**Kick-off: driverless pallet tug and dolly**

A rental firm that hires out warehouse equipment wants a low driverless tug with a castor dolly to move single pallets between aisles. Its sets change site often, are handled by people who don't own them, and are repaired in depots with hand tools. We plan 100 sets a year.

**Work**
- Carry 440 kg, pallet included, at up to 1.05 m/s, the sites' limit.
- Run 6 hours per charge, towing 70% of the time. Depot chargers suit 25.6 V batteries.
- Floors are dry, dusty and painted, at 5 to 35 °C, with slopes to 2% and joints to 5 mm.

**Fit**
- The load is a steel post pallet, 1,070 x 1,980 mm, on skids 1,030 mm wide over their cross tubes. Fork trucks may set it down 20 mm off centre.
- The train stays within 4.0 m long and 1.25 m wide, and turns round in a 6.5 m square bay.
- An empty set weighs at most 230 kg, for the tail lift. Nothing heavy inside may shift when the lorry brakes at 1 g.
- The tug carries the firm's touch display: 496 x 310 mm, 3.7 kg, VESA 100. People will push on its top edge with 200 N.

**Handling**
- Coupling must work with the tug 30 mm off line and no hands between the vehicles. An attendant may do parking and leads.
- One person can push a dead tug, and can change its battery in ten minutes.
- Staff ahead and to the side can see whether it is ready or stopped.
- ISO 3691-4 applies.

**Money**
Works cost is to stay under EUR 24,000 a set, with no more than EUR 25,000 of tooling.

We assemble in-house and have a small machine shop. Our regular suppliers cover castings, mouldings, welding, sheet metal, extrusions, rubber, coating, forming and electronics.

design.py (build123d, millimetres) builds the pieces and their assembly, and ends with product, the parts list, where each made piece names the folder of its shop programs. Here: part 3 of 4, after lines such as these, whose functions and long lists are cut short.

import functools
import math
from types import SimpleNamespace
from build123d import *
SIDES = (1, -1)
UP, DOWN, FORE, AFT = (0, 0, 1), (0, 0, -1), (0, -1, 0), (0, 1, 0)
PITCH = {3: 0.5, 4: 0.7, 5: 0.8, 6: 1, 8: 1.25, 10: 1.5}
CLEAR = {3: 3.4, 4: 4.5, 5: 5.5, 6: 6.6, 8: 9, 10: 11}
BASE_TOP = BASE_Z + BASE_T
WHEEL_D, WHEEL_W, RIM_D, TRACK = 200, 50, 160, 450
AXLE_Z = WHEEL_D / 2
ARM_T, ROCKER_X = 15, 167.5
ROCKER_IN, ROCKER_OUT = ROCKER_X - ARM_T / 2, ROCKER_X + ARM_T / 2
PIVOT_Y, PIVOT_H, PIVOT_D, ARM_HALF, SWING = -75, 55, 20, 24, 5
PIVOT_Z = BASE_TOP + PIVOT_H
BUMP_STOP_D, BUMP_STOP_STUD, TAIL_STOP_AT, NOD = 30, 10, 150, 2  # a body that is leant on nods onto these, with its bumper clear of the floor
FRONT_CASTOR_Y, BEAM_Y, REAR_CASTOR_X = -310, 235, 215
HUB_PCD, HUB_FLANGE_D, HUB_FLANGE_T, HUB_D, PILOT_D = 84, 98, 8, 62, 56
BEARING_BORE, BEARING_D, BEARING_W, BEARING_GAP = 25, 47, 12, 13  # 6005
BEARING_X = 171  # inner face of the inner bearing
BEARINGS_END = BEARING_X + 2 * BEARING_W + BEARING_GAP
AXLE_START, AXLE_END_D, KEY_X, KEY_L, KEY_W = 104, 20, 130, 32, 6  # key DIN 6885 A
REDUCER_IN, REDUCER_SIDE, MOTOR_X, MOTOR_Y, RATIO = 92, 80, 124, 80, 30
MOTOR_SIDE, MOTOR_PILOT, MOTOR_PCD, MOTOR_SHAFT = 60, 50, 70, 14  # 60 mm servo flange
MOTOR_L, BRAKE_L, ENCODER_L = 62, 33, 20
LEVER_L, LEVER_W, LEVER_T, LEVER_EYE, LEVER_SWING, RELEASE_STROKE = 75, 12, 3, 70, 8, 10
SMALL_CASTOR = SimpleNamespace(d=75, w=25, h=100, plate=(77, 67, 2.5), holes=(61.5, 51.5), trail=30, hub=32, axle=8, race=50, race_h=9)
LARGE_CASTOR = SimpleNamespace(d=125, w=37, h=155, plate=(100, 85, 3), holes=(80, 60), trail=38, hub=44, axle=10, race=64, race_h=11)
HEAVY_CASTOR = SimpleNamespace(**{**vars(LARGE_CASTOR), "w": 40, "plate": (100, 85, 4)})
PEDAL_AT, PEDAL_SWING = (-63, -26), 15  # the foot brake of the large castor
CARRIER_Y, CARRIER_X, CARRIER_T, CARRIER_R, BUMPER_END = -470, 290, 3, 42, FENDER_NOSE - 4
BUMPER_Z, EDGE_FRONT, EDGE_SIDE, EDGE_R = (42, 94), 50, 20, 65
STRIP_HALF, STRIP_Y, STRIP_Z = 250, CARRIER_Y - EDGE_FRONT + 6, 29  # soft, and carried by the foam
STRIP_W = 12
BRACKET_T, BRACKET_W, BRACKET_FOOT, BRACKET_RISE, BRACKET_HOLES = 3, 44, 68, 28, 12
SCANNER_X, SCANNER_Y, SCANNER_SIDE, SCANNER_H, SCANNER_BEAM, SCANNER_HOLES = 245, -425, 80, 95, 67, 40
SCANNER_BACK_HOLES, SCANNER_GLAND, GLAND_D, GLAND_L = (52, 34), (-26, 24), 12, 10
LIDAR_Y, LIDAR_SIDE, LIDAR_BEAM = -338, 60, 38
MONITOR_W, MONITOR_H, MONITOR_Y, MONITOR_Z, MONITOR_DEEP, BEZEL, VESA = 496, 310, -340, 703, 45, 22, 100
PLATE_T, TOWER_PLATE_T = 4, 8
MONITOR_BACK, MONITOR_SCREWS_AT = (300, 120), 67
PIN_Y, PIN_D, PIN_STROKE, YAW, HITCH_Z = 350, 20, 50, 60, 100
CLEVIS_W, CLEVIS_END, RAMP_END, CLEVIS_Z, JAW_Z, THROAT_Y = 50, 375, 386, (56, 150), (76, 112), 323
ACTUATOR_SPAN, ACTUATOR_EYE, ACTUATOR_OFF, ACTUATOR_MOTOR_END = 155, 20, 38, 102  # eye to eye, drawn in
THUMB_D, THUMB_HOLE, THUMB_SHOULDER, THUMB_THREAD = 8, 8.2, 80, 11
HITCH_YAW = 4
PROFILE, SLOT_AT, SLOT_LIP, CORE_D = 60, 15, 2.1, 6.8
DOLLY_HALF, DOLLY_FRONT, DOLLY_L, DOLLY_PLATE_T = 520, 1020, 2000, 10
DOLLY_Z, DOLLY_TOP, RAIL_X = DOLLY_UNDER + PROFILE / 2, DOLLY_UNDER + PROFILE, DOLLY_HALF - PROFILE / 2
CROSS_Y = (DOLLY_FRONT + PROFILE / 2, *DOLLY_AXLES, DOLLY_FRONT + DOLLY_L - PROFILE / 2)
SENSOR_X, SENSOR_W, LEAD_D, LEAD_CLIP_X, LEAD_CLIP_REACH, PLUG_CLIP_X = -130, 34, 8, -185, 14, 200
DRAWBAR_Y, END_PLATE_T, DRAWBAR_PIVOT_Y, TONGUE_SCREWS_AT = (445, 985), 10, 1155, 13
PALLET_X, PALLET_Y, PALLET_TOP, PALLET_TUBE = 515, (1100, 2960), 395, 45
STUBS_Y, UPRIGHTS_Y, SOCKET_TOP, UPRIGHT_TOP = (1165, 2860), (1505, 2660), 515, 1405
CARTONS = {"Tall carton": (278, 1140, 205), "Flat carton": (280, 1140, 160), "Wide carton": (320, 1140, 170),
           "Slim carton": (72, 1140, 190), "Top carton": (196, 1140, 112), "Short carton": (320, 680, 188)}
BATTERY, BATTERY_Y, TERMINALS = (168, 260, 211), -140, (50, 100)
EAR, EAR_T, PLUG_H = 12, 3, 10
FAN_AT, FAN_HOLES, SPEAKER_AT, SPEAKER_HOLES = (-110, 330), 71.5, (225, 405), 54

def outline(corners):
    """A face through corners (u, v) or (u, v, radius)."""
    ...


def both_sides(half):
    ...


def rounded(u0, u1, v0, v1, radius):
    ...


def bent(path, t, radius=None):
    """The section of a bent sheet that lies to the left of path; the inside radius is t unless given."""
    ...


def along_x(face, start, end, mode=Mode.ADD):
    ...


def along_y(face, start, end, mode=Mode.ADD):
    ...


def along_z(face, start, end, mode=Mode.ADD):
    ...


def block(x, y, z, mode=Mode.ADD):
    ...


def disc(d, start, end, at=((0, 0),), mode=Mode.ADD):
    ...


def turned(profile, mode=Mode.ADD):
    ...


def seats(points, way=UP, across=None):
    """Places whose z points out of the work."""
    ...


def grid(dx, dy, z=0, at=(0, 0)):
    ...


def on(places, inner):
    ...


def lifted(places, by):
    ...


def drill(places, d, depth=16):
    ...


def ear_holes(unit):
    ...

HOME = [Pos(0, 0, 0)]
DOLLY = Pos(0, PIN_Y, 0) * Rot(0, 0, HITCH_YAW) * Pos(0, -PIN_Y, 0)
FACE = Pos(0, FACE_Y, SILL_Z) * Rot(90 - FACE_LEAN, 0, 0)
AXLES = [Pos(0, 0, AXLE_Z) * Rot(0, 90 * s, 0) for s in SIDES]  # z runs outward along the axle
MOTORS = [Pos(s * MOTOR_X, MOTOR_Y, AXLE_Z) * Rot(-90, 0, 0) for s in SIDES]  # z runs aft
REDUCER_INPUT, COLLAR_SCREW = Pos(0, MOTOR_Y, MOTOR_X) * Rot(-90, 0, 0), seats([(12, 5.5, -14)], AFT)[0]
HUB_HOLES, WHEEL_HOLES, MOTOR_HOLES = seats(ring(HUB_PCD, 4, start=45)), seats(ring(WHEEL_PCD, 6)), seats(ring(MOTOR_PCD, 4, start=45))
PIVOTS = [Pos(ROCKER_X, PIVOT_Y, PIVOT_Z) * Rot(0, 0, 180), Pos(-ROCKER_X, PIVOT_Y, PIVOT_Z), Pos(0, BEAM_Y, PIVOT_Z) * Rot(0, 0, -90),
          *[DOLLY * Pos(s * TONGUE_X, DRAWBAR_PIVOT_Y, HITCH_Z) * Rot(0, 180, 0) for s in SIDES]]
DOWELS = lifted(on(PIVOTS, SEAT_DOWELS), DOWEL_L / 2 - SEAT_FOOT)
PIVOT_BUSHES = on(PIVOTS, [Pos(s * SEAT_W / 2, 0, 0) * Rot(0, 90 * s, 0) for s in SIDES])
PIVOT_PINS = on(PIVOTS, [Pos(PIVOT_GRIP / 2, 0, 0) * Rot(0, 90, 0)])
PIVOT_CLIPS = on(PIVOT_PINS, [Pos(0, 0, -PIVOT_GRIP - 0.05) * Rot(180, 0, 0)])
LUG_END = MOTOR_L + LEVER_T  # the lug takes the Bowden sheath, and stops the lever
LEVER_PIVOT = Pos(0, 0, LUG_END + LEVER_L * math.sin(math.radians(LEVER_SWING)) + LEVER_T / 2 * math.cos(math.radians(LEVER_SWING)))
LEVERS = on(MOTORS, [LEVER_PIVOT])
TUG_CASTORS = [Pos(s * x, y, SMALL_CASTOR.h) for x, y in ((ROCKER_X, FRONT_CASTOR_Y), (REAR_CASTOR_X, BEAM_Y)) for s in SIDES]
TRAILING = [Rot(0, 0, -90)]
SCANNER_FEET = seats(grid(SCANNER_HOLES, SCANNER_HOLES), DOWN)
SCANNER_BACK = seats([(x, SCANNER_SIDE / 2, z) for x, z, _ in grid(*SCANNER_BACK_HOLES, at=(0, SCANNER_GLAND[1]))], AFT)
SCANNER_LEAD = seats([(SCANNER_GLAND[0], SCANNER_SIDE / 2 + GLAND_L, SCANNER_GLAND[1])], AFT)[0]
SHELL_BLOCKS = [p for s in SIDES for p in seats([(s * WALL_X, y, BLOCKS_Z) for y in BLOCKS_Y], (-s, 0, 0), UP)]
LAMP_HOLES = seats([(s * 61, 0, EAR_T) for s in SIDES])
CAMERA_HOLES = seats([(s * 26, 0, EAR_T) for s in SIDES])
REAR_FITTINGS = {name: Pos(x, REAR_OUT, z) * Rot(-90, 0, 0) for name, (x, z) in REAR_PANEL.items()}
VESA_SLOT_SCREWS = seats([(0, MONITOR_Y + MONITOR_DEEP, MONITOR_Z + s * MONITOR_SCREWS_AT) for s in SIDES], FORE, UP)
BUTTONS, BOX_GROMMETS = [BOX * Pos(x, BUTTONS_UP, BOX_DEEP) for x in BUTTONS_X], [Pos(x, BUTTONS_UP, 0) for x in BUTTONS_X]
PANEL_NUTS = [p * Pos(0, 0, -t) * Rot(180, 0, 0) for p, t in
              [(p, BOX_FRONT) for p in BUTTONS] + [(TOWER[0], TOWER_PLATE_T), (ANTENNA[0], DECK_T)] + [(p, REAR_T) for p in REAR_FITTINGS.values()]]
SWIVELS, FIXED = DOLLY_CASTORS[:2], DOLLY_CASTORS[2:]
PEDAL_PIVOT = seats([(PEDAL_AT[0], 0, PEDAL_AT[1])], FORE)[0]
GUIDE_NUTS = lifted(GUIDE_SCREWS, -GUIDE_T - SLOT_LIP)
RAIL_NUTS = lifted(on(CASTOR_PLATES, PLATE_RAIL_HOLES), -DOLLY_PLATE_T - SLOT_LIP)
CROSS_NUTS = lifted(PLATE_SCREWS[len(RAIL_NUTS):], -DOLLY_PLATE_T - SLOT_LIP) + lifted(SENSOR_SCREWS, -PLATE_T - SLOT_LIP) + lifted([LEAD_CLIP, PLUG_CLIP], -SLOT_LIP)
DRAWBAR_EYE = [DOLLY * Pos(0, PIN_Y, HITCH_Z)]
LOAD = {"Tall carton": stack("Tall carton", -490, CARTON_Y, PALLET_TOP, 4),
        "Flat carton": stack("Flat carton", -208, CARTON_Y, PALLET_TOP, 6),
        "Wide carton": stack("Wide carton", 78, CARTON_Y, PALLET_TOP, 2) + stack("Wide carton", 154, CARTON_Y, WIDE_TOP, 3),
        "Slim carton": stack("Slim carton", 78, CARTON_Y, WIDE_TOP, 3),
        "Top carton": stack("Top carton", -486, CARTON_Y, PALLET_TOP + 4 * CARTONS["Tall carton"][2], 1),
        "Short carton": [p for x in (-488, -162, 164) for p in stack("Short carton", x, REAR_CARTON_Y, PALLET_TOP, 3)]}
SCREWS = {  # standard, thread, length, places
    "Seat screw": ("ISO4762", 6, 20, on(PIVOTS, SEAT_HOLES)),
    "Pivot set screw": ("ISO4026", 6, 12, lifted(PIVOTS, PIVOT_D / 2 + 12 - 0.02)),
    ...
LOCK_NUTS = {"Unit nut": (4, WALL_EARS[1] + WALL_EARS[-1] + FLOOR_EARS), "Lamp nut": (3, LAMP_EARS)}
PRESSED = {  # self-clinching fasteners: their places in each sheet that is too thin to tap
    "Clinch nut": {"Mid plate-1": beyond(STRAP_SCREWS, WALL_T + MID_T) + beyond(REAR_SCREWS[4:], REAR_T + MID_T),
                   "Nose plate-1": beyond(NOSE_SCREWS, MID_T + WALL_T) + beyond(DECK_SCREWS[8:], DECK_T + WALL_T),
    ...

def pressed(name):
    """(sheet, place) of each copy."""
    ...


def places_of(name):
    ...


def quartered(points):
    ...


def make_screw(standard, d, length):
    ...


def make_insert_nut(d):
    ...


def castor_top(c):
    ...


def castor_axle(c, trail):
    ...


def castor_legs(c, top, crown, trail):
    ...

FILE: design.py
def make_castor_plate(c):
    t, floor = c.plate[2], -2 * c.plate[2] - c.race_h - 0.2
    with BuildPart() as plate:
        castor_top(c)
        turned([(0, -t), (0.36 * c.race, -t), (0.46 * c.race, -t - 0.45 * c.race_h), (c.axle / 2 + 1, -t - 0.45 * c.race_h), (c.axle / 2 + 1, floor),
                (0.8 * c.axle + 1, floor), (0.6 * c.axle, floor - 0.3 * c.axle), (0, floor - 0.3 * c.axle)])  # upper race and king pin
    return plate.part


def make_castor_fork(c):
    top = -c.plate[2] - c.race_h
    with BuildPart() as fork:
        add(castor_legs(c, top, c.race, c.trail))
        turned([(0, top), (c.race / 2, top), (0.46 * c.race, top + c.race_h / 2), (0, top + c.race_h / 2)])  # lower race
        disc(c.axle + 2.2, top - c.race_h, 0, mode=Mode.SUBTRACT)
        castor_axle(c, c.trail)
    return fork.part


def make_braked_fork(c):
    (x, z), t = PEDAL_AT, c.plate[2]
    with BuildPart() as fork:
        add(make_castor_fork(c))
        for y in (c.hub / 2, -c.hub / 2 - t):
            along_y(outline([(-25, z + 6), (x - 7, z + 6, 4), (x - 7, z - 6, 4), (-42, -75), (-25, -60)]), y, y + t)
        with Locations(PEDAL_PIVOT):
            Cylinder(2.5, c.hub + 2 * t + 2)
        block((x - 8, x - 5), (-c.hub / 2 - t, c.hub / 2 + t), (z + 4, z + 6))  # the pedal rests against it
    return fork.part


def make_castor_pedal(c):
    (x, z), half = PEDAL_AT, c.hub / 2 - 0.4
    side = [(4, -4, 3), (4, 4, 3), (-12, 4), (-24, 0), (-61, -10), (-61, -13), (-26, -4), (-26, -20), (-20, -20), (-16, -4)]
    with BuildPart() as pedal:
        along_y(outline([(x + u, z + v, *rest) for u, v, *rest in side]), -half, half)
        with Locations(PEDAL_PIVOT):
            Cylinder(2.6, c.hub, mode=Mode.SUBTRACT)
        with Locations(PEDAL_PIVOT * Rot(0, 0, -PEDAL_SWING) * PEDAL_PIVOT.inverse() * Pos(-c.trail, 0, c.d / 2 - c.h) * Rot(90, 0, 0)):
            Cylinder(c.d / 2, c.hub, mode=Mode.SUBTRACT)  # the shoe fits the tread
    return pedal.part


def make_fixed_castor(c):
    with BuildPart() as bracket:
        castor_top(c)
        add(castor_legs(c, 0, c.plate[1] - 10, 0).rotate(Axis.Z, 90))
        with BuildPart(mode=Mode.PRIVATE) as bolt:
            castor_axle(c, 0)
        add(bolt.part.rotate(Axis.Z, 90))
    return bracket.part


def make_castor_wheel(c):
    half = [(c.axle / 2 + 0.1, c.hub / 2 - 0.2), (0.9 * c.axle + 2, c.hub / 2 - 0.2), (0.9 * c.axle + 2, 0.2 * c.w), (0.33 * c.d, 0.2 * c.w), (0.35 * c.d, c.w / 2), (c.d / 2, c.w / 2, 0.16 * c.w)]
    with BuildPart() as wheel:
        revolve(Plane.XZ * outline(half + [(r, -z, *rest) for r, z, *rest in reversed(half)]), Axis.Z)
    return wheel.part


def make_reducer_case():
    side = REDUCER_SIDE / 2
    with BuildPart() as neck:
        along_z(rounded(-MOTOR_SIDE / 2, MOTOR_SIDE / 2, -MOTOR_SIDE / 2, MOTOR_SIDE / 2, 3), -12, 0)
        disc(MOTOR_SIDE, side - MOTOR_Y - 1, -12)  # planetary stages
        disc(MOTOR_PILOT, -4, 0, mode=Mode.SUBTRACT)
        drill(MOTOR_HOLES, 5, 11)
    with BuildPart() as case:
        along_z(rounded(-side, side, -side, side, 6), REDUCER_IN, ROCKER_IN)
        disc(PILOT_D - 0.04, ROCKER_IN, ROCKER_IN + 3)
        add(neck.part.moved(REDUCER_INPUT))
        disc(35.2, REDUCER_IN, ROCKER_IN + 3, mode=Mode.SUBTRACT)
        disc(64, MOTOR_X - 16, MOTOR_X + 22, mode=Mode.SUBTRACT)  # bevel stage
        drill([REDUCER_INPUT], 28.2, MOTOR_Y - 20)
        drill([REDUCER_INPUT], 41, 22.2)
        drill(lifted([REDUCER_INPUT * COLLAR_SCREW], 20), 9.5, 15)
        drill(lifted(HUB_HOLES, ROCKER_IN), 6, 14)
    return case.part


def make_reducer_output():
    with BuildPart() as shaft:
        turned([(AXLE_END_D / 2, REDUCER_IN), (17.5, REDUCER_IN), (17.5, MOTOR_X + 8), (20, MOTOR_X + 8), (31, MOTOR_X + 13.5), (31, MOTOR_X + 21.8), (17.5, MOTOR_X + 21.8),
                (17.5, ROCKER_IN + 3), (AXLE_END_D / 2, ROCKER_IN + 3, 0.5)])
        block((0, AXLE_END_D / 2 + 2.8), (-KEY_W / 2, KEY_W / 2), (REDUCER_IN, ROCKER_IN + 3), Mode.SUBTRACT)
    return shaft.part


def make_reducer_input():
    with BuildPart() as shaft:
        turned([(0, 20 - MOTOR_Y), (7.5, 20 - MOTOR_Y), (13, 31 - MOTOR_Y), (14, 34 - MOTOR_Y), (14, -22), (18, -22), (18, -6),
                (MOTOR_SHAFT / 2, -6, 0.5), (MOTOR_SHAFT / 2, -31), (0, -31)])
        block((0, 19), (-0.75, 0.75), (-28, 0), Mode.SUBTRACT)  # slit collar
        drill([COLLAR_SCREW], 5, 20)
        drill([COLLAR_SCREW], CLEAR[5], 5.5)
        drill(lifted([COLLAR_SCREW], 10), 9.5, 10)
    return shaft.part


def motor_section(start, end):
    along_z(outline(quartered([(-19, -MOTOR_SIDE / 2), (19, -MOTOR_SIDE / 2), (19, -21, 1.5), (21, -19, 1.5)])), start, end)


def make_motor_stator():
    with BuildPart() as stator:
        along_z(rounded(-MOTOR_SIDE / 2, MOTOR_SIDE / 2, -MOTOR_SIDE / 2, MOTOR_SIDE / 2, 3), 0, 7)
        disc(MOTOR_PILOT - 0.04, -3, 0)
        motor_section(7, MOTOR_L)
        block((-11, 11), (-MOTOR_SIDE / 2 - 28, -MOTOR_SIDE / 2), (14, 40))  # power and brake plugs
        disc(MOTOR_SHAFT + 0.1, -3, MOTOR_L, mode=Mode.SUBTRACT)
        disc(33, 9.8, MOTOR_L - 7.8, mode=Mode.SUBTRACT)
        drill(MOTOR_HOLES, CLEAR[5], 7)
    return stator.part


def make_motor_rotor():
    with BuildPart() as rotor:
        disc(MOTOR_SHAFT, -30, MOTOR_L + BRAKE_L + 8)
        disc(32, 10, MOTOR_L - 8)
    return rotor.part


def make_motor_brake():
    half, pivot = MOTOR_SIDE / 2, LEVER_PIVOT.position.Z
    with BuildPart() as brake:
        motor_section(MOTOR_L, MOTOR_L + BRAKE_L)
        block((-LEVER_W / 2, LEVER_W / 2), (-LEVER_L - 3, -half), (MOTOR_L, LUG_END))
        block((-half - LEVER_T, half + LEVER_T), (-18, -14), (pivot + LEVER_W / 2, pivot + LEVER_W / 2 + 3))  # the lever rests against it
        with Locations(LEVER_PIVOT * Rot(0, 90, 0)):
            Cylinder(3, MOTOR_SIDE + 2 * LEVER_T + 2)
        disc(5.2, MOTOR_L, LUG_END, [(0, -LEVER_EYE)], Mode.SUBTRACT)
        disc(MOTOR_SHAFT + 0.4, MOTOR_L, MOTOR_L + BRAKE_L, mode=Mode.SUBTRACT)
    return brake.part


def make_brake_lever():
    side, top = MOTOR_SIDE / 2 + 0.3, MOTOR_SIDE / 2 + 5
    with BuildPart() as lever:
        along_z(bent([(side, LEVER_W / 2), (side, -top), (-side, -top), (-side, LEVER_W / 2)], LEVER_T), -LEVER_W / 2, LEVER_W / 2)
        block((-LEVER_W / 2, LEVER_W / 2), (-LEVER_L, -top), (-LEVER_T / 2, LEVER_T / 2))
        drill(seats([(0, 0, 0)], (1, 0, 0)), 6.2, MOTOR_SIDE)
    return lever.part


def make_motor_encoder():
    start = MOTOR_L + BRAKE_L
    with BuildPart() as encoder:
        motor_section(start, start + ENCODER_L)
        block((-8, 8), (-MOTOR_SIDE / 2 - 14, -MOTOR_SIDE / 2), (start + 3, start + 17))  # signal plug
        disc(MOTOR_SHAFT + 0.4, start, start + 9, mode=Mode.SUBTRACT)
    return encoder.part


def make_actuator_housing():
    low, top = ACTUATOR_EYE / 2 + 4, ACTUATOR_SPAN - 17
    with BuildPart() as housing:
        with BuildSketch(Plane.XY.offset(low)):
            with Locations((-ACTUATOR_OFF / 2, 0)):
                SlotCenterToCenter(ACTUATOR_OFF, 44)
        extrude(amount=30)
        along_y(outline([(-10, low), (-10, -10, 8), (10, -10, 8), (10, low)]), -ACTUATOR_EYE / 2, ACTUATOR_EYE / 2)
        disc(33, low, top)
        disc(34, low, ACTUATOR_MOTOR_END, [(-ACTUATOR_OFF, 0)])  # motor
        disc(20.2, low + 28, top, mode=Mode.SUBTRACT)
        drill(seats([(0, 0, 0)], AFT), 8.2)
    return housing.part


def make_actuator_rod():
    with BuildPart() as rod:
        turned([(0, 44), (10, 44), (10, ACTUATOR_SPAN + 10, 2), (0, ACTUATOR_SPAN + 10)])
        drill(seats([(0, 0, ACTUATOR_SPAN)], AFT), 6.2)
    return rod.part


# ---------------------------------------------------------------- bought: electrics

def make_cased_unit(unit, fins=False):
    """A case with mounting ears, and a keyed plug in each of its sockets."""
    length, width, high, sockets = unit
    with BuildPart() as case:
        along_z(rounded(-length / 2 - EAR, length / 2 + EAR, -width / 2, width / 2, 4), 0, EAR_T)
        along_z(rounded(-length / 2, length / 2, -width / 2, width / 2, 3), EAR_T, high)
        if fins:
            with Locations(*[(x, 0, high) for x in range(10 - length // 2, length // 2 - 6, 10)]):
                Box(5, width - 42, 14, mode=Mode.SUBTRACT)
        with Locations(*[(x, y, high + PLUG_H / 2) for x, y in sockets]):
            Box(11, 11, PLUG_H)
        drill(ear_holes(unit), CLEAR[4], EAR_T + 1)
    return case.part


def make_battery():
    w, l, h = BATTERY
    with BuildPart() as battery:
        along_z(rounded(-w / 2, w / 2, -l / 2, l / 2, 8), 0, h)
        chamfer(battery.faces().sort_by(Axis.Z)[-1].edges(), 2)
        disc(18, h, h + PLUG_H, [(s * TERMINALS[0], TERMINALS[1]) for s in SIDES])
        along_y(bent([(50, h), (50, h + 24), (-50, h + 24), (-50, h)], 6), -80, -60)  # handle
    return battery.part


def make_scanner():
    r = SCANNER_SIDE / 2
    with BuildPart() as scanner:  # it looks toward -y, 135 degrees each way
        along_z(outline([(-r, -r, r - 1), (r, -r, r - 1), (r, r, 6), (-r, r, 6)]), 0, SCANNER_BEAM - 15)
        turned([(0, SCANNER_BEAM - 15), (r - 8, SCANNER_BEAM - 15), (r - 2, SCANNER_H - 9), (r, SCANNER_H - 9), (r, SCANNER_H, 3), (0, SCANNER_H)])
        with Locations(SCANNER_LEAD * Pos(0, 0, -GLAND_L / 2)):
            Cylinder(GLAND_D / 2, GLAND_L)
        drill(SCANNER_FEET + SCANNER_BACK, 5, 8)
    return scanner.part


def make_lidar():
    r, beam = LIDAR_SIDE / 2, LIDAR_BEAM
    with BuildPart() as lidar:
        along_z(rounded(-r, r, -r, r, 4), 0, beam - 12)
        turned([(0, beam - 12), (r - 3, beam - 12), (r - 5, beam + 14), (r - 3, beam + 14), (r - 3, beam + 22, 3), (0, beam + 22)])
        drill(SCANNER_FEET, 3, 8)
    return lidar.part


def make_camera():
    with BuildPart() as camera:
        along_z(rounded(-31, 31, -12, 12, 3), 0, EAR_T)
        along_z(rounded(-19, 19, -14, 14, 3), 0, 24)
        turned([(0, 0), (9, 0), (9, -7, 1), (6, -7), (0, -5.5)])
        drill(CAMERA_HOLES, CLEAR[3])
    return camera.part


def make_eye_lamp():
    with BuildPart() as lamp:
        along_z(rounded(-66, 66, -7, 7, 4), 0, EAR_T)
        disc(108, 0, 14)
        disc(98, 0, 9, mode=Mode.SUBTRACT)
        drill(LAMP_HOLES, CLEAR[3])
    return lamp.part


def make_safety_edge():
    side, front = CARRIER_X + EDGE_SIDE, CARRIER_Y - EDGE_FRONT
    with BuildPart() as edge:
        along_z(outline(both_sides([(side, BUMPER_END), (side, front, EDGE_R)])), *BUMPER_Z)
        fillet([e for e in edge.edges() if e.bounding_box().size.Z < 0.1 and e.center().Y < BUMPER_END - 1], 5)
        along_z(outline(both_sides([(CARRIER_X, BUMPER_END), (CARRIER_X, CARRIER_Y, CARRIER_R + CARRIER_T)])), *BUMPER_Z, Mode.SUBTRACT)
        along_y(rounded(-115, 115, BASE_TOP + BRACKET_RISE - 5.5, BASE_TOP + BRACKET_RISE + 5.5, 2), CARRIER_Y - 4, CARRIER_Y, Mode.SUBTRACT)  # passes the screw heads
    return edge.part


def make_light_strip():
    with BuildPart() as strip:
        along_x(outline([(STRIP_Y + STRIP_W, STRIP_Z, 2), (STRIP_Y + STRIP_W, BUMPER_Z[0]), (STRIP_Y, BUMPER_Z[0]), (STRIP_Y, STRIP_Z, 6)]), -STRIP_HALF, STRIP_HALF)
    return strip.part


def screen_area(start, end, mode=Mode.ADD):
    block((BEZEL - MONITOR_W / 2, MONITOR_W / 2 - BEZEL), (BEZEL - MONITOR_H / 2, MONITOR_H / 2 - BEZEL), (start, end), mode)

def make_monitor_case():
    with BuildPart() as case:
        along_z(rounded(-MONITOR_W / 2, MONITOR_W / 2, -MONITOR_H / 2, MONITOR_H / 2, 6), -22, 0)
        along_z(rounded(-MONITOR_BACK[0] / 2, MONITOR_BACK[0] / 2, -MONITOR_BACK[1] / 2, MONITOR_BACK[1] / 2, 20), -MONITOR_DEEP, -22)
        screen_area(-5, 0, Mode.SUBTRACT)
        drill(seats(grid(VESA, VESA, -MONITOR_DEEP)), 4, 9)
    return case.part


def make_monitor_screen():
    with BuildPart() as screen:
        screen_area(-5, -2)
    return screen.part


BARREL_L, CONTACTS_L = 18, 29
OPERATORS = {"stop": [(14.75, 0), (14.75, 11), (10, 11), (10, 17), (18, 17), (18, 24), (15, 28), (8, 30), (0, 30.5)],
             "push": [(14.75, 0), (14.75, 9, 1), (11.5, 9), (11.5, 12, 1), (0, 12)],
             "switch": [(24, 0), (24, 8, 2), (14, 8), (14, 28, 2), (0, 28)],
             "socket": [(15, 0), (15, 4), (12, 4), (12, 16), (14, 16), (14, 34, 1), (7, 46), (0, 46)],
             "antenna": [(26, 0), (26, 8), (21, 16), (10, 19), (0, 19.5)],
             "tower": [(15, 0), (15, 8), (9, 14), (9, 235), (24, 250), (24, 322), (0, 322)]}


def make_panel_fitting(kind):
    """What goes through a 22 mm panel hole from the front."""
    with BuildPart() as fitting:
        turned([(0, -BARREL_L), (11, -BARREL_L, 0.8), (11, 0), *OPERATORS[kind]])
    return fitting.part


def make_release_housing():
    with BuildPart() as housing:
        turned([(4.1, -BARREL_L), (11, -BARREL_L, 0.8), (11, 0), (14.75, 0), (14.75, 6, 1), (4.1, 6), (4.1, 0), (7.1, 0), (7.1, -RELEASE_STROKE - 4), (4.1, -RELEASE_STROKE - 4)])
    return housing.part


def make_release_knob():
    with BuildPart() as knob:
        turned([(0, -BARREL_L), (4, -BARREL_L), (4, -RELEASE_STROKE - 4), (7, -RELEASE_STROKE - 4), (7, -RELEASE_STROKE), (4, -RELEASE_STROKE), (4, 20), (16, 24, 1), (16, 34, 2), (0, 34)])
    return knob.part


def make_contact_block(w=30, h=38, bore=0):
    with BuildPart() as contacts:
        along_z(rounded(-w / 2, w / 2, -h / 2, h / 2, 2), -BARREL_L - CONTACTS_L, -BARREL_L)
        if bore:
            drill(HOME, bore, BARREL_L + CONTACTS_L)
    return contacts.part


def make_tower_tier(start, end):
    with BuildPart() as tier:
        turned([(0, start), (24, start, 1), (24, end, 1), (0, end)])
    return tier.part


def make_fan():
    with BuildPart() as fan:
        along_z(rounded(-40, 40, -40, 40, 4), 0, 25)
        disc(76, 0, 25, mode=Mode.SUBTRACT)
        disc(32, 2, 25)
        with Locations((0, 0, 23.5)), PolarLocations(0, 2, 45, 180):
            Box(78, 3, 3)
        for d in (46, 61):  # guard rings
            turned([(d / 2 - 1, 23), (d / 2 + 1, 23), (d / 2 + 1, 25), (d / 2 - 1, 25)])
        with PolarLocations(25, 7), Locations(Pos(0, 0, 12) * Rot(40, 0, 0)):
            Box(21, 16, 1.2)
        drill(seats(grid(FAN_HOLES, FAN_HOLES)), 4, 26)
    return fan.part


def make_speaker():
    with BuildPart() as speaker:
        along_z(rounded(-33, 33, -33, 33, 8), 0, EAR_T)
        turned([(0, 0), (29, 0), (29, 5), (17, 16), (20, 16), (20, 28), (0, 28)])
        turned([(0, 0), (26, 0), (8, 10), (0, 8)], Mode.SUBTRACT)
        drill(seats(grid(SPEAKER_HOLES, SPEAKER_HOLES)), CLEAR[4])
    return speaker.part


def make_hitch_sensor():
    with BuildPart() as sensor:
        turned([(0, 0), (6, 0, 0.5), (6, 45), (4, 48), (0, 48)])
    return sensor.part


def make_pallet_sensor():
    with BuildPart() as sensor:
        along_z(rounded(-35, 35, -10, 10, 3), 0, PLATE_T)
        along_z(rounded(-SENSOR_W / 2, SENSOR_W / 2, -14, 45, 3), 0, 22)
        drill(seats([(s * 26, 0, 0) for s in SIDES]), CLEAR[6])
    return sensor.part


# ---------------------------------------------------------------- the load

def make_post_pallet():
    t, x, (front, rear), skid = PALLET_TUBE, PALLET_X, PALLET_Y, (DOLLY_FRONT + 10, DOLLY_FRONT + DOLLY_L - 10)
    deck, low, middle = (PALLET_TOP - 30, PALLET_TOP), (DOLLY_TOP, DOLLY_TOP + t), (front + rear) / 2
    with BuildPart() as pallet:
        for at in (t / 2 - x, 0, x - t / 2):
            block((at - t / 2, at + t / 2), skid, low)
            block((at - t / 2, at + t / 2), (front, rear), deck)
        for at in (skid[0] + t / 2, middle, skid[1] - t / 2):
            block((-x, x), (at - t / 2, at + t / 2), low)
        for k in range(7):
            at = front + (rear - front - t) * k / 6
            block((-x, x), (at, at + t), deck)
        with Locations(*[(u, v, (low[1] + deck[0]) / 2) for u, v in ((0, front + t / 2), (0, middle), (0, rear - t / 2), (t / 2 - x, middle), (x - t / 2, middle))]):
            Box(t, t, deck[0] - low[1])
        for ys, top in ((STUBS_Y, PALLET_TOP), (UPRIGHTS_Y, SOCKET_TOP)):
            with Locations(*[(s * x, y, (low[1] + top) / 2) for s in SIDES for y in ys]):
                Box(t, t, top - low[1])
    return pallet.part


def make_pallet_tube(length):
    with BuildPart() as tube:
        along_z(rounded(-21, 21, -21, 21, 6), 0, length)
    return tube.part


def make_pallet_bar():
    with BuildPart() as bar:
        along_x(rounded(-21, 21, 0, 36, 5), -PALLET_X - 21, PALLET_X + 21)
    return bar.part


def make_carton(name):
    with BuildPart() as carton:
        Box(*CARTONS[name], align=Align.MIN)
        chamfer(carton.edges(), 3)
    return carton.part


def copies(piece, places):
    return [place * piece for place in places]


def screws(name):
    return copies(make_screw(*SCREWS[name][:3]), places_of(name))


def lock_nuts(name):
    return copies(make_insert_nut(LOCK_NUTS[name][0]), LOCK_NUTS[name][1])


def clinched(piece, name):
    return copies(piece, [place for _, place in pressed(name)])


def wheels(castors, c, trail):
    return on(castors, [Pos(0, trail, c.d / 2 - c.h) * Rot(0, 90, 0)])


BEARINGS = on(AXLES, [Pos(0, 0, x) for x in (BEARING_X, BEARINGS_END - BEARING_W)])
TUG_WHEELS = wheels(TUG_CASTORS, SMALL_CASTOR, SMALL_CASTOR.trail)
SWIVEL_WHEELS, FIXED_WHEELS = wheels(SWIVELS, LARGE_CASTOR, LARGE_CASTOR.trail), wheels(FIXED, HEAVY_CASTOR, 0)
STOP_BUTTONS = [BUTTONS[0], REAR_FITTINGS["stop"]]
MAST_NUTS = lifted(VESA_SLOT_SCREWS, -PLATE_T - SLOT_LIP)


# ---------------------------------------------------------------- parts list

BLACK, GREY, BLUE, ZINC = "black paint", "#55585c paint", "#1470dc paint", "zinc steel"
S235, C45, ALLOY, AL, AL_SHEET, AL_PROFILE = "mild steel S235", "steel C45", "alloy steel 42CrMo4", "aluminium 6061-T6", "aluminium 5052-H32", "aluminium 6063-T6"
MADE = {
    "Base plate": (S235, BLACK), "Rear wall": (S235, BLACK), "Mid plate": (S235, BLACK), "Left wall": (S235, BLACK), "Right wall": (S235, BLACK),
    "Nose plate": (S235, BLACK), "Deck": (AL_SHEET, GREY), "Hatch": (AL_SHEET, GREY), "Post": (AL, "aluminium"), "Apron post": (AL, "black anodised aluminium"),
    "Cover bracket": (S235, BLACK), "Battery strap": (S235, ZINC), "Strap pad": ("foam", "black rubber"),
    "Battery chock": (S235, ZINC), "Ballast plate": (S235, BLACK), "Drawbar yoke": (S235, BLACK), "Spring seat": (C45, ZINC), "Drawbar spring": ("spring steel", "steel"),
    "Pivot seat": (AL, "aluminium"), "Pivot pin": (C45, "blackened steel"), "Rocker": (S235, BLACK), "Castor beam": (S235, BLACK), "Castor pad": (S235, BLACK),
    "Bearing housing": (C45, "blackened steel"), "Inner spacer": (C45, "blackened steel"), "Outer spacer": (C45, "blackened steel"),
    "Axle": (ALLOY, "blackened steel"), "Wheel centre": (AL, "aluminium"),
    "Shell": ("ABS", BLUE), "Shell block": ("ABS", "black plastic"),
    "Face panel": ("acrylic", "#38353a plastic"), "Eye lens": ("acrylic", "white plastic"), "Pupil": ("acrylic", "#4a55ee plastic"),
    "Left fender": ("ABS", "black plastic"), "Right fender": ("ABS", "black plastic"), "Apron": (S235, "#26242a paint"), "Bumper carrier": (S235, BLACK),
    "Controller board": ("FR4", "green"), "Monitor mast": (AL_PROFILE, "black anodised aluminium"), "Tower mast": (AL_PROFILE, "#77797c paint"),
    "Tower plate": (S235, ZINC), "Monitor plate": (S235, BLACK), "Button box": ("PA12", "black plastic"), "Box back": (AL_SHEET, BLACK),
    "Placard": (AL_SHEET, "white paint"), "Clevis": (C45, ZINC), "Coupling pin": (ALLOY, "blackened steel"),
    "Actuator guard": (S235, BLACK), "Hitch horn": (S235, ZINC), "Yaw arm": (S235, BLACK),
    "Drawbar eye": (S235, ZINC), "Eye bush": ("phosphor bronze", "bronze"), "End plate": (S235, ZINC),
    "Drawbar": (AL_PROFILE, "aluminium"), "Drawbar tongue": (S235, ZINC), "Dolly rail": (AL_PROFILE, "aluminium"), "Cross member": (AL_PROFILE, "aluminium"),
    "Tow plate": (S235, BLACK), "Castor mount": (S235, BLACK), "Front guide": (S235, BLACK), "Rear guide": (S235, BLACK), "Side guide": (S235, BLACK),
}


def thread(place, d, start, end, male=False, pitch=None):
    ends = [list((place * Pos(0, 0, z)).position) for z in (start, end)]
    return {"male": male, "d": d, "pitch": pitch or PITCH[d], "from": ends[0], "to": ends[1]}


def tapped(places, d, start, end):
    return {"threads": [thread(p, d, start, end) for p in places]}


def bought(name, material, finish, grams, **more):
    return {"bought": name, "material": material, "finish": finish, "grams": grams, **more}


def electric(name, finish, grams, **more):
    return bought(name, "PC", finish, grams, **more)


BARREL = {"threads": [thread(Pos(), 22, -BARREL_L, 0, True, 1.5)]}
MOTOR = "brushless servo motor 24 V 200 W 3000 rpm 0.64 N m, with spring brake 1.3 N m, hand release lever and safety encoder 2500 lines"
REDUCER = "right-angle planetary reducer 30:1, size 80, hollow shaft 20, 60 N m"
ACTUATOR_UNIT = "electric linear actuator 24 V, 200 N, 15 mm/s, stroke 50, self-locking, with end switches and potentiometer"
TUG_CASTOR = "plate swivel castor 75 x 25, polyurethane, 100 high, 75 kg"
DOLLY_CASTOR = "plate swivel castor 125 x 37 with foot brake, polyurethane, 155 high, 200 kg"
FIXED_CASTOR = "heavy plate fixed castor 125 x 40, polyurethane on aluminium, 155 high, 350 kg"
STOP = "emergency stop button 22 mm, 36 mm head, twist release, 2 NC"
RESET, START, MAIN_SWITCH = "push button 22 mm, blue, 1 NO", "push button 22 mm, green, 1 NO", "battery disconnect switch 48 V 63 A, 22 mm mounting, lockable"
RELEASE = "twist-lock pull control for two Bowden cables, 22 mm mounting, stroke 10, 2 NC"
SIGNAL_TOWER = "LED signal tower 24 V 3 W, 48 mm, red and green with buzzer, on a pole"
DISPLAY, PALLET = "LCD touch monitor 21 inch 12 V 18 W, VESA 100", "steel post pallet 1070 x 1980"
BOUGHT = {
    "Pivot bush": bought("flanged sintered bush 20 x 26 x 15, flange 32 x 3", "sintered bronze", "bronze", 27),
    "Pivot circlip": bought("shaft circlip DIN 471 20 x 1.2, groove 19 x 1.3", "spring steel", "blackened steel", 1.3, flexible=True),
    "Axle circlip": bought("external circlip 25 x 1.2, DIN 471", "spring steel", "blackened steel", 1.8, flexible=True),
    "Housing circlip": bought("internal circlip 47 x 1.75, DIN 472", "spring steel", "blackened steel", 6.5, flexible=True),
    "Buffer": bought("rubber bump stop 20 x 20, stud M6 x 8", "rubber", "black rubber", 14, threads=[thread(Pos(), 6, -8, 0, True)]),
    "Bump stop": bought("rubber bump stop 30 x 20, stud M8 x 10, 70 Shore A", "rubber", "black rubber", 32, threads=[thread(Pos(), 8, -BUMP_STOP_STUD, 0, True)]),
    "Tug castor plate": bought(TUG_CASTOR, "steel", ZINC, 153), "Tug castor fork": bought(TUG_CASTOR, "steel", ZINC, 194),
    "Tug castor wheel": bought(TUG_CASTOR, "polyurethane", "grey", 87),
    "Dolly castor plate": bought(DOLLY_CASTOR, "steel", ZINC, 304), "Dolly castor fork": bought(DOLLY_CASTOR, "steel", ZINC, 513),
    "Dolly castor wheel": bought(DOLLY_CASTOR, "polyurethane", "dark grey", 358), "Dolly castor pedal": bought(DOLLY_CASTOR, "steel", BLACK, 70),
    "Fixed castor bracket": bought(FIXED_CASTOR, "steel", ZINC, 600), "Fixed castor wheel": bought(FIXED_CASTOR, "polyurethane", "dark grey", 600),
    "Bearing inner ring": {"bought": "BEARING 6005"}, "Bearing outer ring": {"bought": "BEARING 6005"},
    "Shaft seal": bought("rotary shaft seal 30 x 47 x 7, type A, nbr", "rubber", "black rubber", 16),
    "Key": bought("parallel key DIN 6885 A 6 x 6 x 32", "steel", "steel", 9),
    "Tyre": bought("cast polyurethane tread ring 200 x 50 x 160, 92 Shore A, for bonding to a rim", "polyurethane", "#5a3a2a plastic", 680),
    "Reducer case": bought(REDUCER, "aluminium", "aluminium", 1700, threads=[thread(p, 6, ROCKER_IN, ROCKER_IN - 14) for p in HUB_HOLES]
                           + [thread(REDUCER_INPUT * p, 5, 0, -11) for p in MOTOR_HOLES]),
    "Reducer output": bought(REDUCER, "steel", "steel", 600), "Reducer input": bought(REDUCER, "steel", "steel", 250, **tapped([COLLAR_SCREW], 5, -6.25, -16)),
    "Motor stator": bought(MOTOR, "steel", BLACK, 700), "Motor rotor": bought(MOTOR, "steel", "steel", 330),
    "Motor brake": bought(MOTOR, "steel", "aluminium", 400), "Motor encoder": bought(MOTOR, "PC", "black plastic", 80), "Brake lever": bought(MOTOR, "steel", ZINC, 50),
    "Actuator housing": bought(ACTUATOR_UNIT, "aluminium", "aluminium", 670), "Actuator rod": bought(ACTUATOR_UNIT, "stainless steel", "chrome", 210),
    "Thumb screw": bought("knurled-head shoulder screw 8 x 80, M6 x 11, stainless, nylon patch", "stainless steel 304", "stainless steel", 78,
                          threads=[thread(Pos(), 6, -THUMB_THREAD, 0, True)]),
    "Cross pin": bought("slotted spring pin ISO 8752 6 x 30, heavy duty, 26.04 kN", "spring steel", "blackened steel", 3.9),
    "Seat pin": bought("slotted spring pin ISO 8752 6 x 16, heavy duty, 26.04 kN", "spring steel", "blackened steel", 2.1),
    "Shell insert": {"bought": "INSERT M5x8"}, "Box insert": {"bought": "INSERT M4x8"},
    "Slot nut": bought("hammer nut for profile 30, slot 8, M6, steel", "mild steel", ZINC, 3.2, **tapped(HOME, 6, 1.6, -4.2)),
    "Guide nut": bought("slide-in T-slot nut for profile 30, slot 8, M8, 22 long, steel", "mild steel", ZINC, 11, **tapped(HOME, 8, 1.6, -4.2)),
    "Lead clip": bought("rubber-lined steel cable clip for 8 mm, 15 wide, M6", "mild steel", ZINC, 10),
    "Plug clip": bought("spring tool clip for 25 to 30 mm, 16 wide, M6", "spring steel", ZINC, 11),
    "Panel nut": bought("lock nut M22 x 1.5, polyamide", "PA6", "black plastic", 3, threads=[thread(Pos(), 22, 0, 5, False, 1.5)]),
    "Fender sleeve": bought("flanged spacer sleeve 5.3 x 8 x 3.2, flange 14 x 1, steel", "mild steel", "blackened steel", 1.8),
    "Face tape": bought("double-sided acrylic foam tape 12 x 0.5, 90 long", "foam", "dark grey", 0.4),
    "Washer": {"bought": "ISO7089 M8"}, "Adjuster nut": {"bought": "ISO4035 M8"}, **{name: {"bought": f"ISO10511 M{d}"} for name, (d, _) in LOCK_NUTS.items()},
    "Clinch nut": {"bought": "CLINCH M5"}, "Placard nut": {"bought": "CLINCH M4"}, "Unit stud": {"bought": "STUD M4x12"}, "Lamp stud": {"bought": "STUD M3x10"},
    "Board standoff": {"bought": "STANDOFF M3x10"},
    "Box grommet": bought("rubber grommet 10 x 6 for a 2 mm panel", "rubber", "black rubber", 0.6, flexible=True),
    "Wall grommet": bought("rubber grommet 14 x 8 for a 5 mm panel", "rubber", "black rubber", 1.6, flexible=True),
    "Base grommet": bought("rubber grommet 14 x 8 for an 8 mm panel", "rubber", "black rubber", 2, flexible=True),
    "Nose grommet": bought("rubber grommet 14 x 8 for a 2.5 mm panel", "rubber", "black rubber", 1.3, flexible=True),
    "Deck grommet": bought("rubber grommet for a 30 mm hole, 30 x 24, 5 mm panel", "rubber", "black rubber", 5, flexible=True),
    "Grommet": bought("rubber grommet for a 30 mm hole, 30 x 24, 3 mm panel", "rubber", "black rubber", 4, flexible=True),
    "Safety edge": bought("pressure-sensitive safety bumper 52 x 50, two channels, switches within 5 and gives 40, self-adhesive", "foam", "black rubber", 600),
    "Light strip": bought("flexible LED strip in silicone 24 V 6 W, 500 long, self-adhesive", "silicone", "#a8d838 plastic", 90),
    "Safety scanner": electric("safety laser scanner 24 V 6 W, 270 degrees, 5 m, PL d, 80 x 80 x 95", "black plastic", 800, **tapped(SCANNER_FEET + SCANNER_BACK, 5, 0, -8)),
    "Navigation lidar": electric("2D lidar 12 V 4 W, 30 m, Ethernet", "black plastic", 250, **tapped(SCANNER_FEET, 3, 0, -8)),
    "Camera": electric("USB camera module 5 V 1 W", "black plastic", 45),
    "Eye lamp": electric("round LED backlight 24 V 2 W", "white plastic", 60),
    "Battery": electric("LiFePO4 battery 25.6 V 50 Ah 1280 Wh, with protection (BMS) and thermistor", "dark grey plastic", 13000),
    "Main fuse": electric("two-way fuse holder with MIDI fuses 58 V, 50 A and 30 A", "black plastic", 120),
    "Fuse block": electric("fused distribution block 32 V 63 A, with minus bar", "grey plastic", 220),
    "Contactor": electric("DC contactor 24 V coil 3 W, 50 A, with mirror contact", "black plastic", 190),
    "Safety controller": electric("two-channel safety controller 24 V 8 W, with speed monitor, relay and 2 A brake outputs, Ethernet", "yellow plastic", 700),
    "Converter": bought("DC-DC converter 24 V to 12 V 100 W", "aluminium", "aluminium", 300),
    "Computer": bought("navigation computer 12 V 25 W, passively cooled", "aluminium", "dark grey paint", 1200),
    "Servo driver": bought("servo driver 24 V 15 A, 30 A peak, CANopen, STO, logic supply, braking resistor 100 W", "aluminium", "black anodised aluminium", 380),
    "Fan": electric("fan 80 x 25, 24 V 2 W, with finger guard", "black plastic", 85, **tapped(seats(grid(FAN_HOLES, FAN_HOLES)), 4, 0, 25)),
    "Speaker": bought("speaker 66 mm, 8 ohm 3 W", "steel", BLACK, 110),
    "Emergency stop button": electric(STOP, "red plastic", 30, **BARREL), "Emergency stop contacts": electric(STOP, "grey plastic", 28),
    "Reset button": electric(RESET, "#4f7fd8 plastic", 18, **BARREL), "Reset contacts": electric(RESET, "grey plastic", 16),
    "Start button": electric(START, "#17463f plastic", 18, **BARREL), "Start contacts": electric(START, "grey plastic", 14),
    "Release housing": bought(RELEASE, "PA6", "black plastic", 12, **BARREL), "Release knob": bought(RELEASE, "PA6", "yellow plastic", 20),
    "Release contacts": electric(RELEASE, "grey plastic", 40),
    "Main switch": electric(MAIN_SWITCH, "red plastic", 50, **BARREL), "Main switch contacts": electric(MAIN_SWITCH, "black plastic", 130),
    "Charge socket": electric("charging socket 2-pole 30 V 25 A with two pilot contacts, 22 mm mounting, with cap", "black plastic", 35, **BARREL),
    "Dolly connector": electric("breakaway socket and plug 4-pole with a loop in the plug, parts at 40 N, 22 mm mounting", "black plastic", 50, **BARREL),
    "Antenna": electric("Wi-Fi puck antenna 2.4 and 5 GHz", "black plastic", 70, **BARREL),
    "Signal tower": electric(SIGNAL_TOWER, "#c4c6cf plastic", 260, **BARREL), "Green lamp": electric(SIGNAL_TOWER, "#157a3c plastic", 40),
    "Red lamp": electric(SIGNAL_TOWER, "#8a1420 plastic", 40), "Tower buzzer": electric(SIGNAL_TOWER, "#c4c6cf plastic", 70),
    "Monitor": electric(DISPLAY, "black plastic", 2300, **tapped(seats(grid(VESA, VESA, -MONITOR_DEEP)), 4, 0, 9)),
    "Monitor screen": electric(DISPLAY, "#fafce0 plastic", 1400),
    "Hitch sensor": bought("inductive proximity sensor M12 x 1, flush, 24 V, 6 mm range", "brass", "chrome", 25, threads=[thread(Pos(), 12, 0, 45, True, 1)]),
    "Pallet sensor": bought("diffuse photoelectric sensor, block form, 24 V, 50 mm range", "PA6", "black plastic", 90),
    "Sensor nut": bought("thin lock nut M12 x 1, brass", "brass", "chrome", 4, threads=[thread(Pos(), 12, 0, 4, False, 1)]),
    "Post pallet": bought(PALLET, "steel", "#5c5852 paint", 58000, prop=True), "Pallet stub": bought(PALLET, "steel", "#c07a2c paint", 400, prop=True),
    "Pallet upright": bought(PALLET, "steel", "#d08a1e paint", 2300, prop=True), "Pallet bar": bought(PALLET, "steel", "#55907f paint", 2400, prop=True),
    **{name: bought("filled carton %d x %d x %d" % size, "card", "#b08450 paint", round(math.prod(size) * 0.00025), prop=True) for name, size in CARTONS.items()},
}


def full_name(name):
    """Screws are set with thread lock from M5 up; smaller ones, those at ABS or polycarbonate, which that would crack, and the hatch's have a nylon patch."""
    if name not in SCREWS or name == "Spring adjuster":
        return name
    patched = ("Shell screw", "Fender screw", "Scanner screw", "Rear scanner screw", "Hatch screw")
    return name + (", nylon patch" if SCREWS[name][1] < 5 or name in patched else ", thread lock")


def of(name, *numbers):
    return [f"{full_name(name)}-{n}" for n in numbers]


def span(name, first, last):
    return of(name, *range(first, last + 1))


def share(name, count, k):
    """The k-th set of count copies."""
    return span(name, count * (k - 1) + 1, count * k)


def each(k, *names):
    return [f"{full_name(name)}-{k}" for name in names]


def every(name):
    return span(name, 1, len(places_of(name)))


def way(place, axis=UP):
    return [round(v, 6) for v in (place * Pos(*axis)).position - place.position]


def point(place, at=(0, 0, 0)):
    return [round(v, 3) for v in (place * Pos(*at)).position]


# ---------------------------------------------------------------- bodies and joints

HANDS = {1: "left", 2: "right"}
TUG_CASTOR_NAMES = ["front left castor", "front right castor", "rear left castor", "rear right castor"]
DOLLY_CASTOR_NAMES = ["dolly left castor", "dolly right castor"]


def castor_foot(k):
    return each(k, "Castor pad", "Tug castor plate") + share("Pad screw", 2, k) + share("Tug castor screw", 4, k)


def pivot_shaft(k):
    return each(k, "Pivot pin", "Pivot circlip", "Pivot set screw")


LOAD_COPIES = ["Post pallet-1", *span("Pallet stub", 1, 4), *span("Pallet upright", 1, 4), *span("Pallet bar", 1, 2),
               *[copy for name, places in LOAD.items() for copy in span(name, 1, len(places))]]
DOLLY_NUTS = len(RAIL_NUTS + CROSS_NUTS)
BODIES = {"frame": ["Base plate-1"]}
for k, hand in HANDS.items():
    BODIES[f"{hand} rocker"] = each(k, "Rocker", "Bearing housing", "Outer spacer", "Housing circlip", "Shaft seal", "Reducer case", "Motor stator", "Motor brake", "Motor encoder") \
        + pivot_shaft(k) + castor_foot(k) + share("Bearing outer ring", 2, k) + share("Hub screw", 4, k) + share("Motor screw", 4, k)
    BODIES[f"{hand} wheel"] = each(k, "Axle", "Inner spacer", "Axle circlip", "Key", "Wheel centre", "Tyre", "Reducer output") \
        + share("Bearing inner ring", 2, k) + share("Wheel screw", 6, k)
    BODIES[f"{hand} rotor"] = each(k, "Motor rotor", "Reducer input", "Collar screw")
    BODIES[f"{hand} brake lever"] = each(k, "Brake lever")
BODIES["brake release"] = ["Release knob-1"]
BODIES["beam"] = ["Castor beam-1"] + pivot_shaft(3) + castor_foot(3) + castor_foot(4)
BODIES["pin"] = each(1, "Coupling pin", "Cross pin", "Actuator rod")
BODIES["drawbar"] = each(1, "Drawbar", "Drawbar eye", "Eye bush", "End plate", "Drawbar yoke") + of("Drawbar tongue", 1, 2) + of("Spring seat", 1, 2) + pivot_shaft(4) + pivot_shaft(5) \
    + every("Drawbar screw") + every("Eye screw") + every("Yoke screw") + every("Spring seat screw")
BODIES["dolly"] = of("Dolly rail", 1, 2) + span("Cross member", 1, len(CROSS_Y)) + span("Castor mount", 1, 4) + of("Dolly castor plate", 1, 2) + of("Fixed castor bracket", 1, 2) \
    + of("Front guide", 1, 2) + of("Rear guide", 1, 2) + span("Side guide", 1, 4) + each(1, "Tow plate", "Pallet sensor", "Lead clip", "Plug clip") + of("Pivot seat", 4, 5) \
    + span("Pivot bush", 7, 10) + span("Buffer", 5, 8) + span("Seat pin", 7, 10) + span("Seat screw", 13, 20) + every("Frame screw") + every("Plate screw") + every("Dolly castor screw") \
    + of("Drawbar spring", 1, 2) + of("Spring seat", 3, 4) + every("Spring adjuster") + of("Adjuster nut", 1, 2) + every("Guide screw") + every("Rail end screw") + every("Clip screw") \
    + of("Slot screw", 1, 2) + span("Slot nut", 1, DOLLY_NUTS) + span("Guide nut", 1, len(GUIDE_NUTS)) + LOAD_COPIES


def hinge(name, base, place, axis=UP, moves=None, **more):
    return {"name": name, "type": "hinge", "on": base, "moves": moves or name, "at": point(place), "axis": way(place, axis), **more}


ACROSS = (1, 0, 0)
ROCKING = {"range": [-SWING, SWING], "holds_by": "load"}  # dips and bumps of the floor move these
JOINTS, STOPS = [], []
for k, hand in HANDS.items():
    s = SIDES[k - 1]
    JOINTS += [hinge(f"{hand} rocker", "frame", Pos(s * ROCKER_X, PIVOT_Y, PIVOT_Z), ACROSS, **{**ROCKING, "range": [-NOD, SWING]}),
               hinge(f"{hand} wheel", f"{hand} rocker", Pos(s * TRACK / 2, 0, AXLE_Z), ACROSS),
               hinge(f"{hand} rotor", f"{hand} rocker", MOTORS[k - 1]),
               hinge(f"{hand} brake lever", f"{hand} rocker", LEVERS[k - 1], ACROSS, range=[0, LEVER_SWING])]
    STOPS += [{"joint": f"{hand} rocker", "at": at, "between": each(k, "Rocker", stop)} for at, stop in ((SWING, "Buffer"), (-NOD, "Bump stop"))] \
        + [{"joint": f"{hand} brake lever", "at": at, "between": each(k, "Brake lever", "Motor brake")} for at in (0, LEVER_SWING)]
JOINTS += [hinge("beam", "frame", Pos(0, BEAM_Y, PIVOT_Z), AFT, **ROCKING),
           {"name": "coupling pin", "type": "slide", "on": "frame", "moves": "pin", "at": [0, PIN_Y, CLEVIS_Z[1]], "axis": UP, "range": [0, PIN_STROKE]},
           {"name": "brake release", "type": "slide", "on": "frame", "moves": "brake release", "at": point(REAR_FITTINGS["release"]), "axis": AFT, "range": [0, RELEASE_STROKE],
            "holds_by": each(1, "Release knob", "Release housing")},
           hinge("hitch yaw", "frame", DRAWBAR_EYE[0], moves="drawbar", range=[-YAW - HITCH_YAW, YAW - HITCH_YAW]),
           hinge("hitch pitch", "drawbar", DOLLY * Pos(0, DRAWBAR_PIVOT_Y, HITCH_Z), ACROSS, "dolly", **ROCKING)]
STOPS += [{"joint": "beam", "at": s * SWING, "between": ["Castor beam-1", f"Buffer-{n}"]} for s, n in zip(SIDES, (3, 4))] \
    + [{"joint": "hitch pitch", "at": -s * SWING, "between": ["Drawbar tongue-1", f"Buffer-{n}"]} for s, n in zip(SIDES, (5, 6))] \
    + [{"joint": "hitch yaw", "at": -s * YAW - HITCH_YAW, "between": ["Drawbar-1", f"Bump stop-{n}"]} for s, n in zip(SIDES, (3, 4))] \
    + [{"joint": "brake release", "at": at, "between": each(1, "Release knob", "Release housing")} for at in (0, RELEASE_STROKE)]
ROLLING = [[f"{hand} wheel", f"Tyre-{k}"] for k, hand in HANDS.items()]
for kind, names, carriers, swivels, axles in (("Tug", TUG_CASTOR_NAMES, ["left rocker", "right rocker", "beam", "beam"], TUG_CASTORS, TUG_WHEELS),
                                              ("Dolly", DOLLY_CASTOR_NAMES, ["dolly"] * 2, SWIVELS, SWIVEL_WHEELS)):
    for k, (name, carrier, swivel, axle) in enumerate(zip(names, carriers, swivels, axles), 1):
        BODIES[name], BODIES[f"{name} wheel"] = [f"{kind} castor fork-{k}"], [f"{kind} castor wheel-{k}"]
        JOINTS += [hinge(name, carrier, swivel), hinge(f"{name} wheel", name, axle)]
        ROLLING += [[f"{name} wheel", f"{kind} castor wheel-{k}"]]
for k, hand in HANDS.items():
    BODIES[f"dolly {hand} wheel"], BODIES[f"{hand} pedal"] = [f"Fixed castor wheel-{k}"], [f"Dolly castor pedal-{k}"]
    JOINTS += [hinge(f"dolly {hand} wheel", "dolly", FIXED_WHEELS[k - 1]),
               hinge(f"{hand} pedal", f"dolly {hand} castor", SWIVELS[k - 1] * TRAILING[0] * PEDAL_PIVOT, range=[0, PEDAL_SWING], holds_by=each(k, "Dolly castor pedal", "Dolly castor fork"))]
    STOPS += [{"joint": f"{hand} pedal", "at": at, "between": each(k, "Dolly castor pedal", stop)} for at, stop in ((0, "Dolly castor fork"), (PEDAL_SWING, "Dolly castor wheel"))]
    ROLLING += [[f"dolly {hand} wheel", f"Fixed castor wheel-{k}"]]


def joined(how, these, those):
    return [[a, b, how] for k, a in enumerate(these) for b in [those[k * len(those) // len(these)]]]


def stacked(name, first, last, under):
    return [[a, b, "rests"] for a, b in zip(span(name, first, last), [under] + span(name, first, last))]


# The pallet's posts and bars come with it. The cartons lie loose, and the guides keep the pallet from sliding.
JOINS = joined("press", span("Pivot bush", 1, 10), span("Pivot seat", 1, 5)) + joined("press", span("Bearing inner ring", 1, 4), of("Axle", 1, 2)) \
    + joined("press", of("Shaft seal", 1, 2), of("Bearing housing", 1, 2)) + joined("glue", of("Tyre", 1, 2), of("Wheel centre", 1, 2)) \
    + joined("clamp", of("Reducer input", 1, 2), of("Motor rotor", 1, 2)) \
    + joined("press", span("Shell insert", 1, 6), span("Shell block", 1, 6)) + joined("press", span("Box insert", 1, 4), ["Button box-1"]) \
    + [[f"{name}-{n}", sheet, "press"] for name in PRESSED for n, (sheet, _) in enumerate(pressed(name), 1)] \
    + joined("press", span("Seat pin", 1, 10), ["Base plate-1"] * 3 + ["Tow plate-1"] * 2) + [["Eye bush-1", "Drawbar eye-1", "press"], ["Cross pin-1", "Coupling pin-1", "press"]] \
    + joined("glue", span("Shell block", 1, 6), ["Shell-1"]) + joined("glue", span("Face tape", 1, 3), ["Face panel-1"]) \
    + joined("glue", span("Face tape", 1, 3) + of("Eye lens", 1, 2), ["Nose plate-1"]) \
    + joined("glue", of("Pupil", 1, 2), of("Eye lens", 1, 2)) + joined("glue", ["Safety edge-1", "Light strip-1"], ["Bumper carrier-1", "Safety edge-1"]) \
    + [["Strap pad-1", "Battery strap-1", "glue"], ["Post pallet-1", "Dolly rail-1", "rests"], ["Post pallet-1", "Dolly rail-2", "rests"]] \
    + stacked("Tall carton", 1, 4, "Post pallet-1") + stacked("Flat carton", 1, 6, "Post pallet-1") + stacked("Wide carton", 1, 5, "Post pallet-1") \
    + stacked("Slim carton", 1, 3, "Wide carton-2") + stacked("Top carton", 1, 1, "Tall carton-4") \
    + [join for k in (1, 4, 7) for join in stacked("Short carton", k, k + 2, "Post pallet-1")]


def in_bend(yaw):
    swivels = zip(TUG_CASTOR_NAMES + DOLLY_CASTOR_NAMES, [-0.3] * 2 + [0.2] * 2 + [-0.6] * 2)
    return {"hitch yaw": yaw, **{name: round(part * yaw) for name, part in swivels}}


def pedals(at):
    return {f"{hand} pedal": at for hand in HANDS.values()}


# ---------------------------------------------------------------- order of assembly

def put(names, source=None, travel=40):
    names = [names] if isinstance(names, str) else names
    return [{"put": names, "from": list(source), "travel": travel} if source else {"put": names}]


def fit(name, places, first=1, last=None, travel=30):
    """Copies that go in along their own axes, one step for each direction."""
    steps = {}
    for n in range(first, (last or len(places)) + 1):
        steps.setdefault(tuple(way(places[n - 1])), []).extend(of(name, n))
    return [step for source, names in steps.items() for step in put(names, source, travel)]


def drive_in(name, first=1, last=None):
    return fit(name, places_of(name), first, last, SCREWS[name][2] + 4)


def group(name, steps, source, travel):
    return [{"group": name, "steps": steps}] + put(f"@{name}", source, travel)


def against(source):
    return [-v for v in source]


def with_fasteners(sheet):
    """A sheet, with its nuts pressed in from their own side, and its studs and standoffs through from the other."""
    steps = {}
    for name in PRESSED:
        for n, (holder, place) in enumerate(pressed(name), 1):
            if holder == sheet:
                steps.setdefault(tuple(way(place, UP if name.endswith("nut") else DOWN)), []).append(f"{name}-{n}")
    return put(sheet) + [step for source, names in steps.items() for step in put(names, source, 14)]


def run_on(name, first=1, last=None):
    return fit(name, LOCK_NUTS[name][1], first, last, 14)


def castor_steps(k):
    return put(f"Castor pad-{k}", DOWN) + drive_in("Pad screw", 2 * k - 1, 2 * k) \
        + put(each(k, "Tug castor plate", "Tug castor fork", "Tug castor wheel"), DOWN) + drive_in("Tug castor screw", 4 * k - 3, 4 * k)


def seat_steps(k):
    steps = put(f"Pivot seat-{k}") + fit("Pivot bush", PIVOT_BUSHES, 2 * k - 1, 2 * k, 20)
    return fit("Seat pin", DOWELS, 2 * k - 1, 2 * k) + group(f"seat {k}", steps, way(PIVOTS[k - 1]), 40) + drive_in("Seat screw", 4 * k - 3, 4 * k)


def pin_steps(k):
    return fit("Pivot pin", PIVOT_PINS, k, k, 56) + fit("Pivot circlip", PIVOT_CLIPS, k, k, 10) + drive_in("Pivot set screw", k, k)


def drive_steps(k):
    out, hand = way(AXLES[k - 1]), HANDS[k]
    bearing = lambda n: put(each(n, "Bearing inner ring", "Bearing outer ring"), out, 55)
    hub = put(f"Bearing housing-{k}") + bearing(2 * k - 1) + put(each(k, "Inner spacer", "Outer spacer"), out) + bearing(2 * k) \
        + put(f"Housing circlip-{k}", out) + put(f"Shaft seal-{k}", out) + put(f"Axle-{k}", out, 120) \
        + put(f"Axle circlip-{k}", against(out), 70) + put(f"Key-{k}", way(AXLES[k - 1], ACROSS))
    rocker = put(f"Rocker-{k}") + group(f"{hand} hub", hub, out, 80) + put(each(k, "Reducer case", "Reducer output", "Reducer input"), against(out), 70) \
        + drive_in("Hub screw", 4 * k - 3, 4 * k) + put(each(k, "Motor stator", "Motor rotor", "Motor brake", "Brake lever", "Motor encoder"), AFT) \
        + drive_in("Motor screw", 4 * k - 3, 4 * k) + fit("Collar screw", places_of("Collar screw"), k, k, 45) + castor_steps(k)
    return group(f"{hand} drive", rocker, UP, 130) + pin_steps(k) \
        + group(f"{hand} wheel", put(f"Wheel centre-{k}") + put(f"Tyre-{k}", out, 60), out, 70) + drive_in("Wheel screw", 6 * k - 5, 6 * k)


def wall_steps(k):
    out, hand = (SIDES[k - 1], 0, 0), HANDS[k].capitalize()
    wall = with_fasteners(f"{hand} wall-1") + put([f"Servo driver-{k}", "Speaker-1" if k == 1 else "Computer-1"], against(out)) + run_on("Unit nut", 8 * k - 7, 8 * k)
    return group(f"{hand} wall", wall, out, 100) + drive_in("Wall screw", 4 * k - 3, 4 * k)


def shell_screws(k):
    """From inside the housing; the first lies under the lidar's well."""
    inward, names = [-60 * SIDES[k - 1], 0, 0], share("Shell screw", 3, k)
    return [{"put": names[:1], "path": [inward, [0, 70, 0], [0, 0, 260]]}, {"put": names[1:], "path": [inward, [0, 0, 260]]}]


def panel_steps(name, nut, contacts=None, depth=0):
    """The fitting from the front; its nut and contacts from behind, lowered by depth first."""
    inward = way(PANEL_NUTS[nut - 1])
    path = [[20 * v for v in inward]] + ([[0, 0, depth]] if depth else [])
    return put(name, against(inward), 25) + [{"put": [copy], "path": path} for copy in (f"Panel nut-{nut}", contacts) if copy]


def slide_nuts(first, last, source, travel, name="Slot nut"):
    return put(span(name, first, last), source, travel)


def tongue_steps(k):
    tongue = put(f"Drawbar tongue-{k}") + put(f"Spring seat-{k}", UP) + drive_in("Spring seat screw", k, k) + put(f"Drawbar spring-{k}", UP) + put(f"Spring seat-{k + 2}", UP)
    return group(f"tongue {k}", tongue, DOWN, 70) + pin_steps(k + 3)


SLOPE = way(FACE)
DOLLY_LEFT, DOLLY_AFT = way(DOLLY, ACROSS), way(DOLLY, AFT)
NOSE_STEPS = with_fasteners("Nose plate-1") + put("Nose grommet-1", AFT) + put(of("Eye lamp", 1, 2) + ["Camera-1"], against(SLOPE), 20) + run_on("Lamp nut") \
    + put("Navigation lidar-1", FORE, 80) + drive_in("Lidar screw")
SHELL_STEPS = put("Shell-1") + fit("Shell block", SHELL_BLOCKS, travel=75) + fit("Shell insert", SHELL_BLOCKS)
HOUSING_STEPS = with_fasteners("Mid plate-1") + put(span("Grommet", 1, 4), UP) \
    + put(each(1, "Main fuse", "Fuse block", "Safety controller", "Converter") + of("Contactor", 1, 2), UP) + run_on("Unit nut", 17) \
    + put("Controller board-1", UP) + drive_in("Board screw") \
    + group("nose", NOSE_STEPS, UP, 40) + drive_in("Wall screw", 9) + wall_steps(1) + wall_steps(2) \
    + group("shell", SHELL_STEPS, UP, 340) + shell_screws(1) + shell_screws(2) \
    + put(span("Face tape", 1, 3), SLOPE) + put("Face panel-1", SLOPE) + put(of("Eye lens", 1, 2), SLOPE) + put(of("Pupil", 1, 2), SLOPE)
BOX_STEPS = put("Button box-1") + put(span("Box insert", 1, 4), AFT) + panel_steps("Emergency stop button-1", 1, "Emergency stop contacts-1") \
    + panel_steps("Reset button-1", 2, "Reset contacts-1") + panel_steps("Start button-1", 3, "Start contacts-1") \
    + group("box back", put("Box back-1") + put(span("Box grommet", 1, 3), FORE), AFT, 30) + drive_in("Box screw")
DECK_STEPS = with_fasteners("Deck-1") + put(span("Deck grommet", 1, 3), UP) + group("button box", BOX_STEPS, FORE, 30) + drive_in("Box mount screw") \
    + put("Placard-1", FORE) + drive_in("Placard screw") + put(["Monitor mast-1", "Tower mast-1"], UP) + drive_in("Mast screw", 1, 8) + panel_steps("Antenna-1", 5)
MONITOR_STEPS = slide_nuts(DOLLY_NUTS + 1, DOLLY_NUTS + 2, UP, 160) + put("Monitor plate-1", FORE) + drive_in("Slot screw", 3) \
    + [{"put": ["Monitor-1", "Monitor screen-1"], "path": [[0, -12, 0], [0, 0, 260]]}] + drive_in("Monitor screw") + put("Tower plate-1", UP) + drive_in("Mast screw", 9) \
    + panel_steps(each(1, "Signal tower", "Green lamp", "Red lamp", "Tower buzzer"), 4)
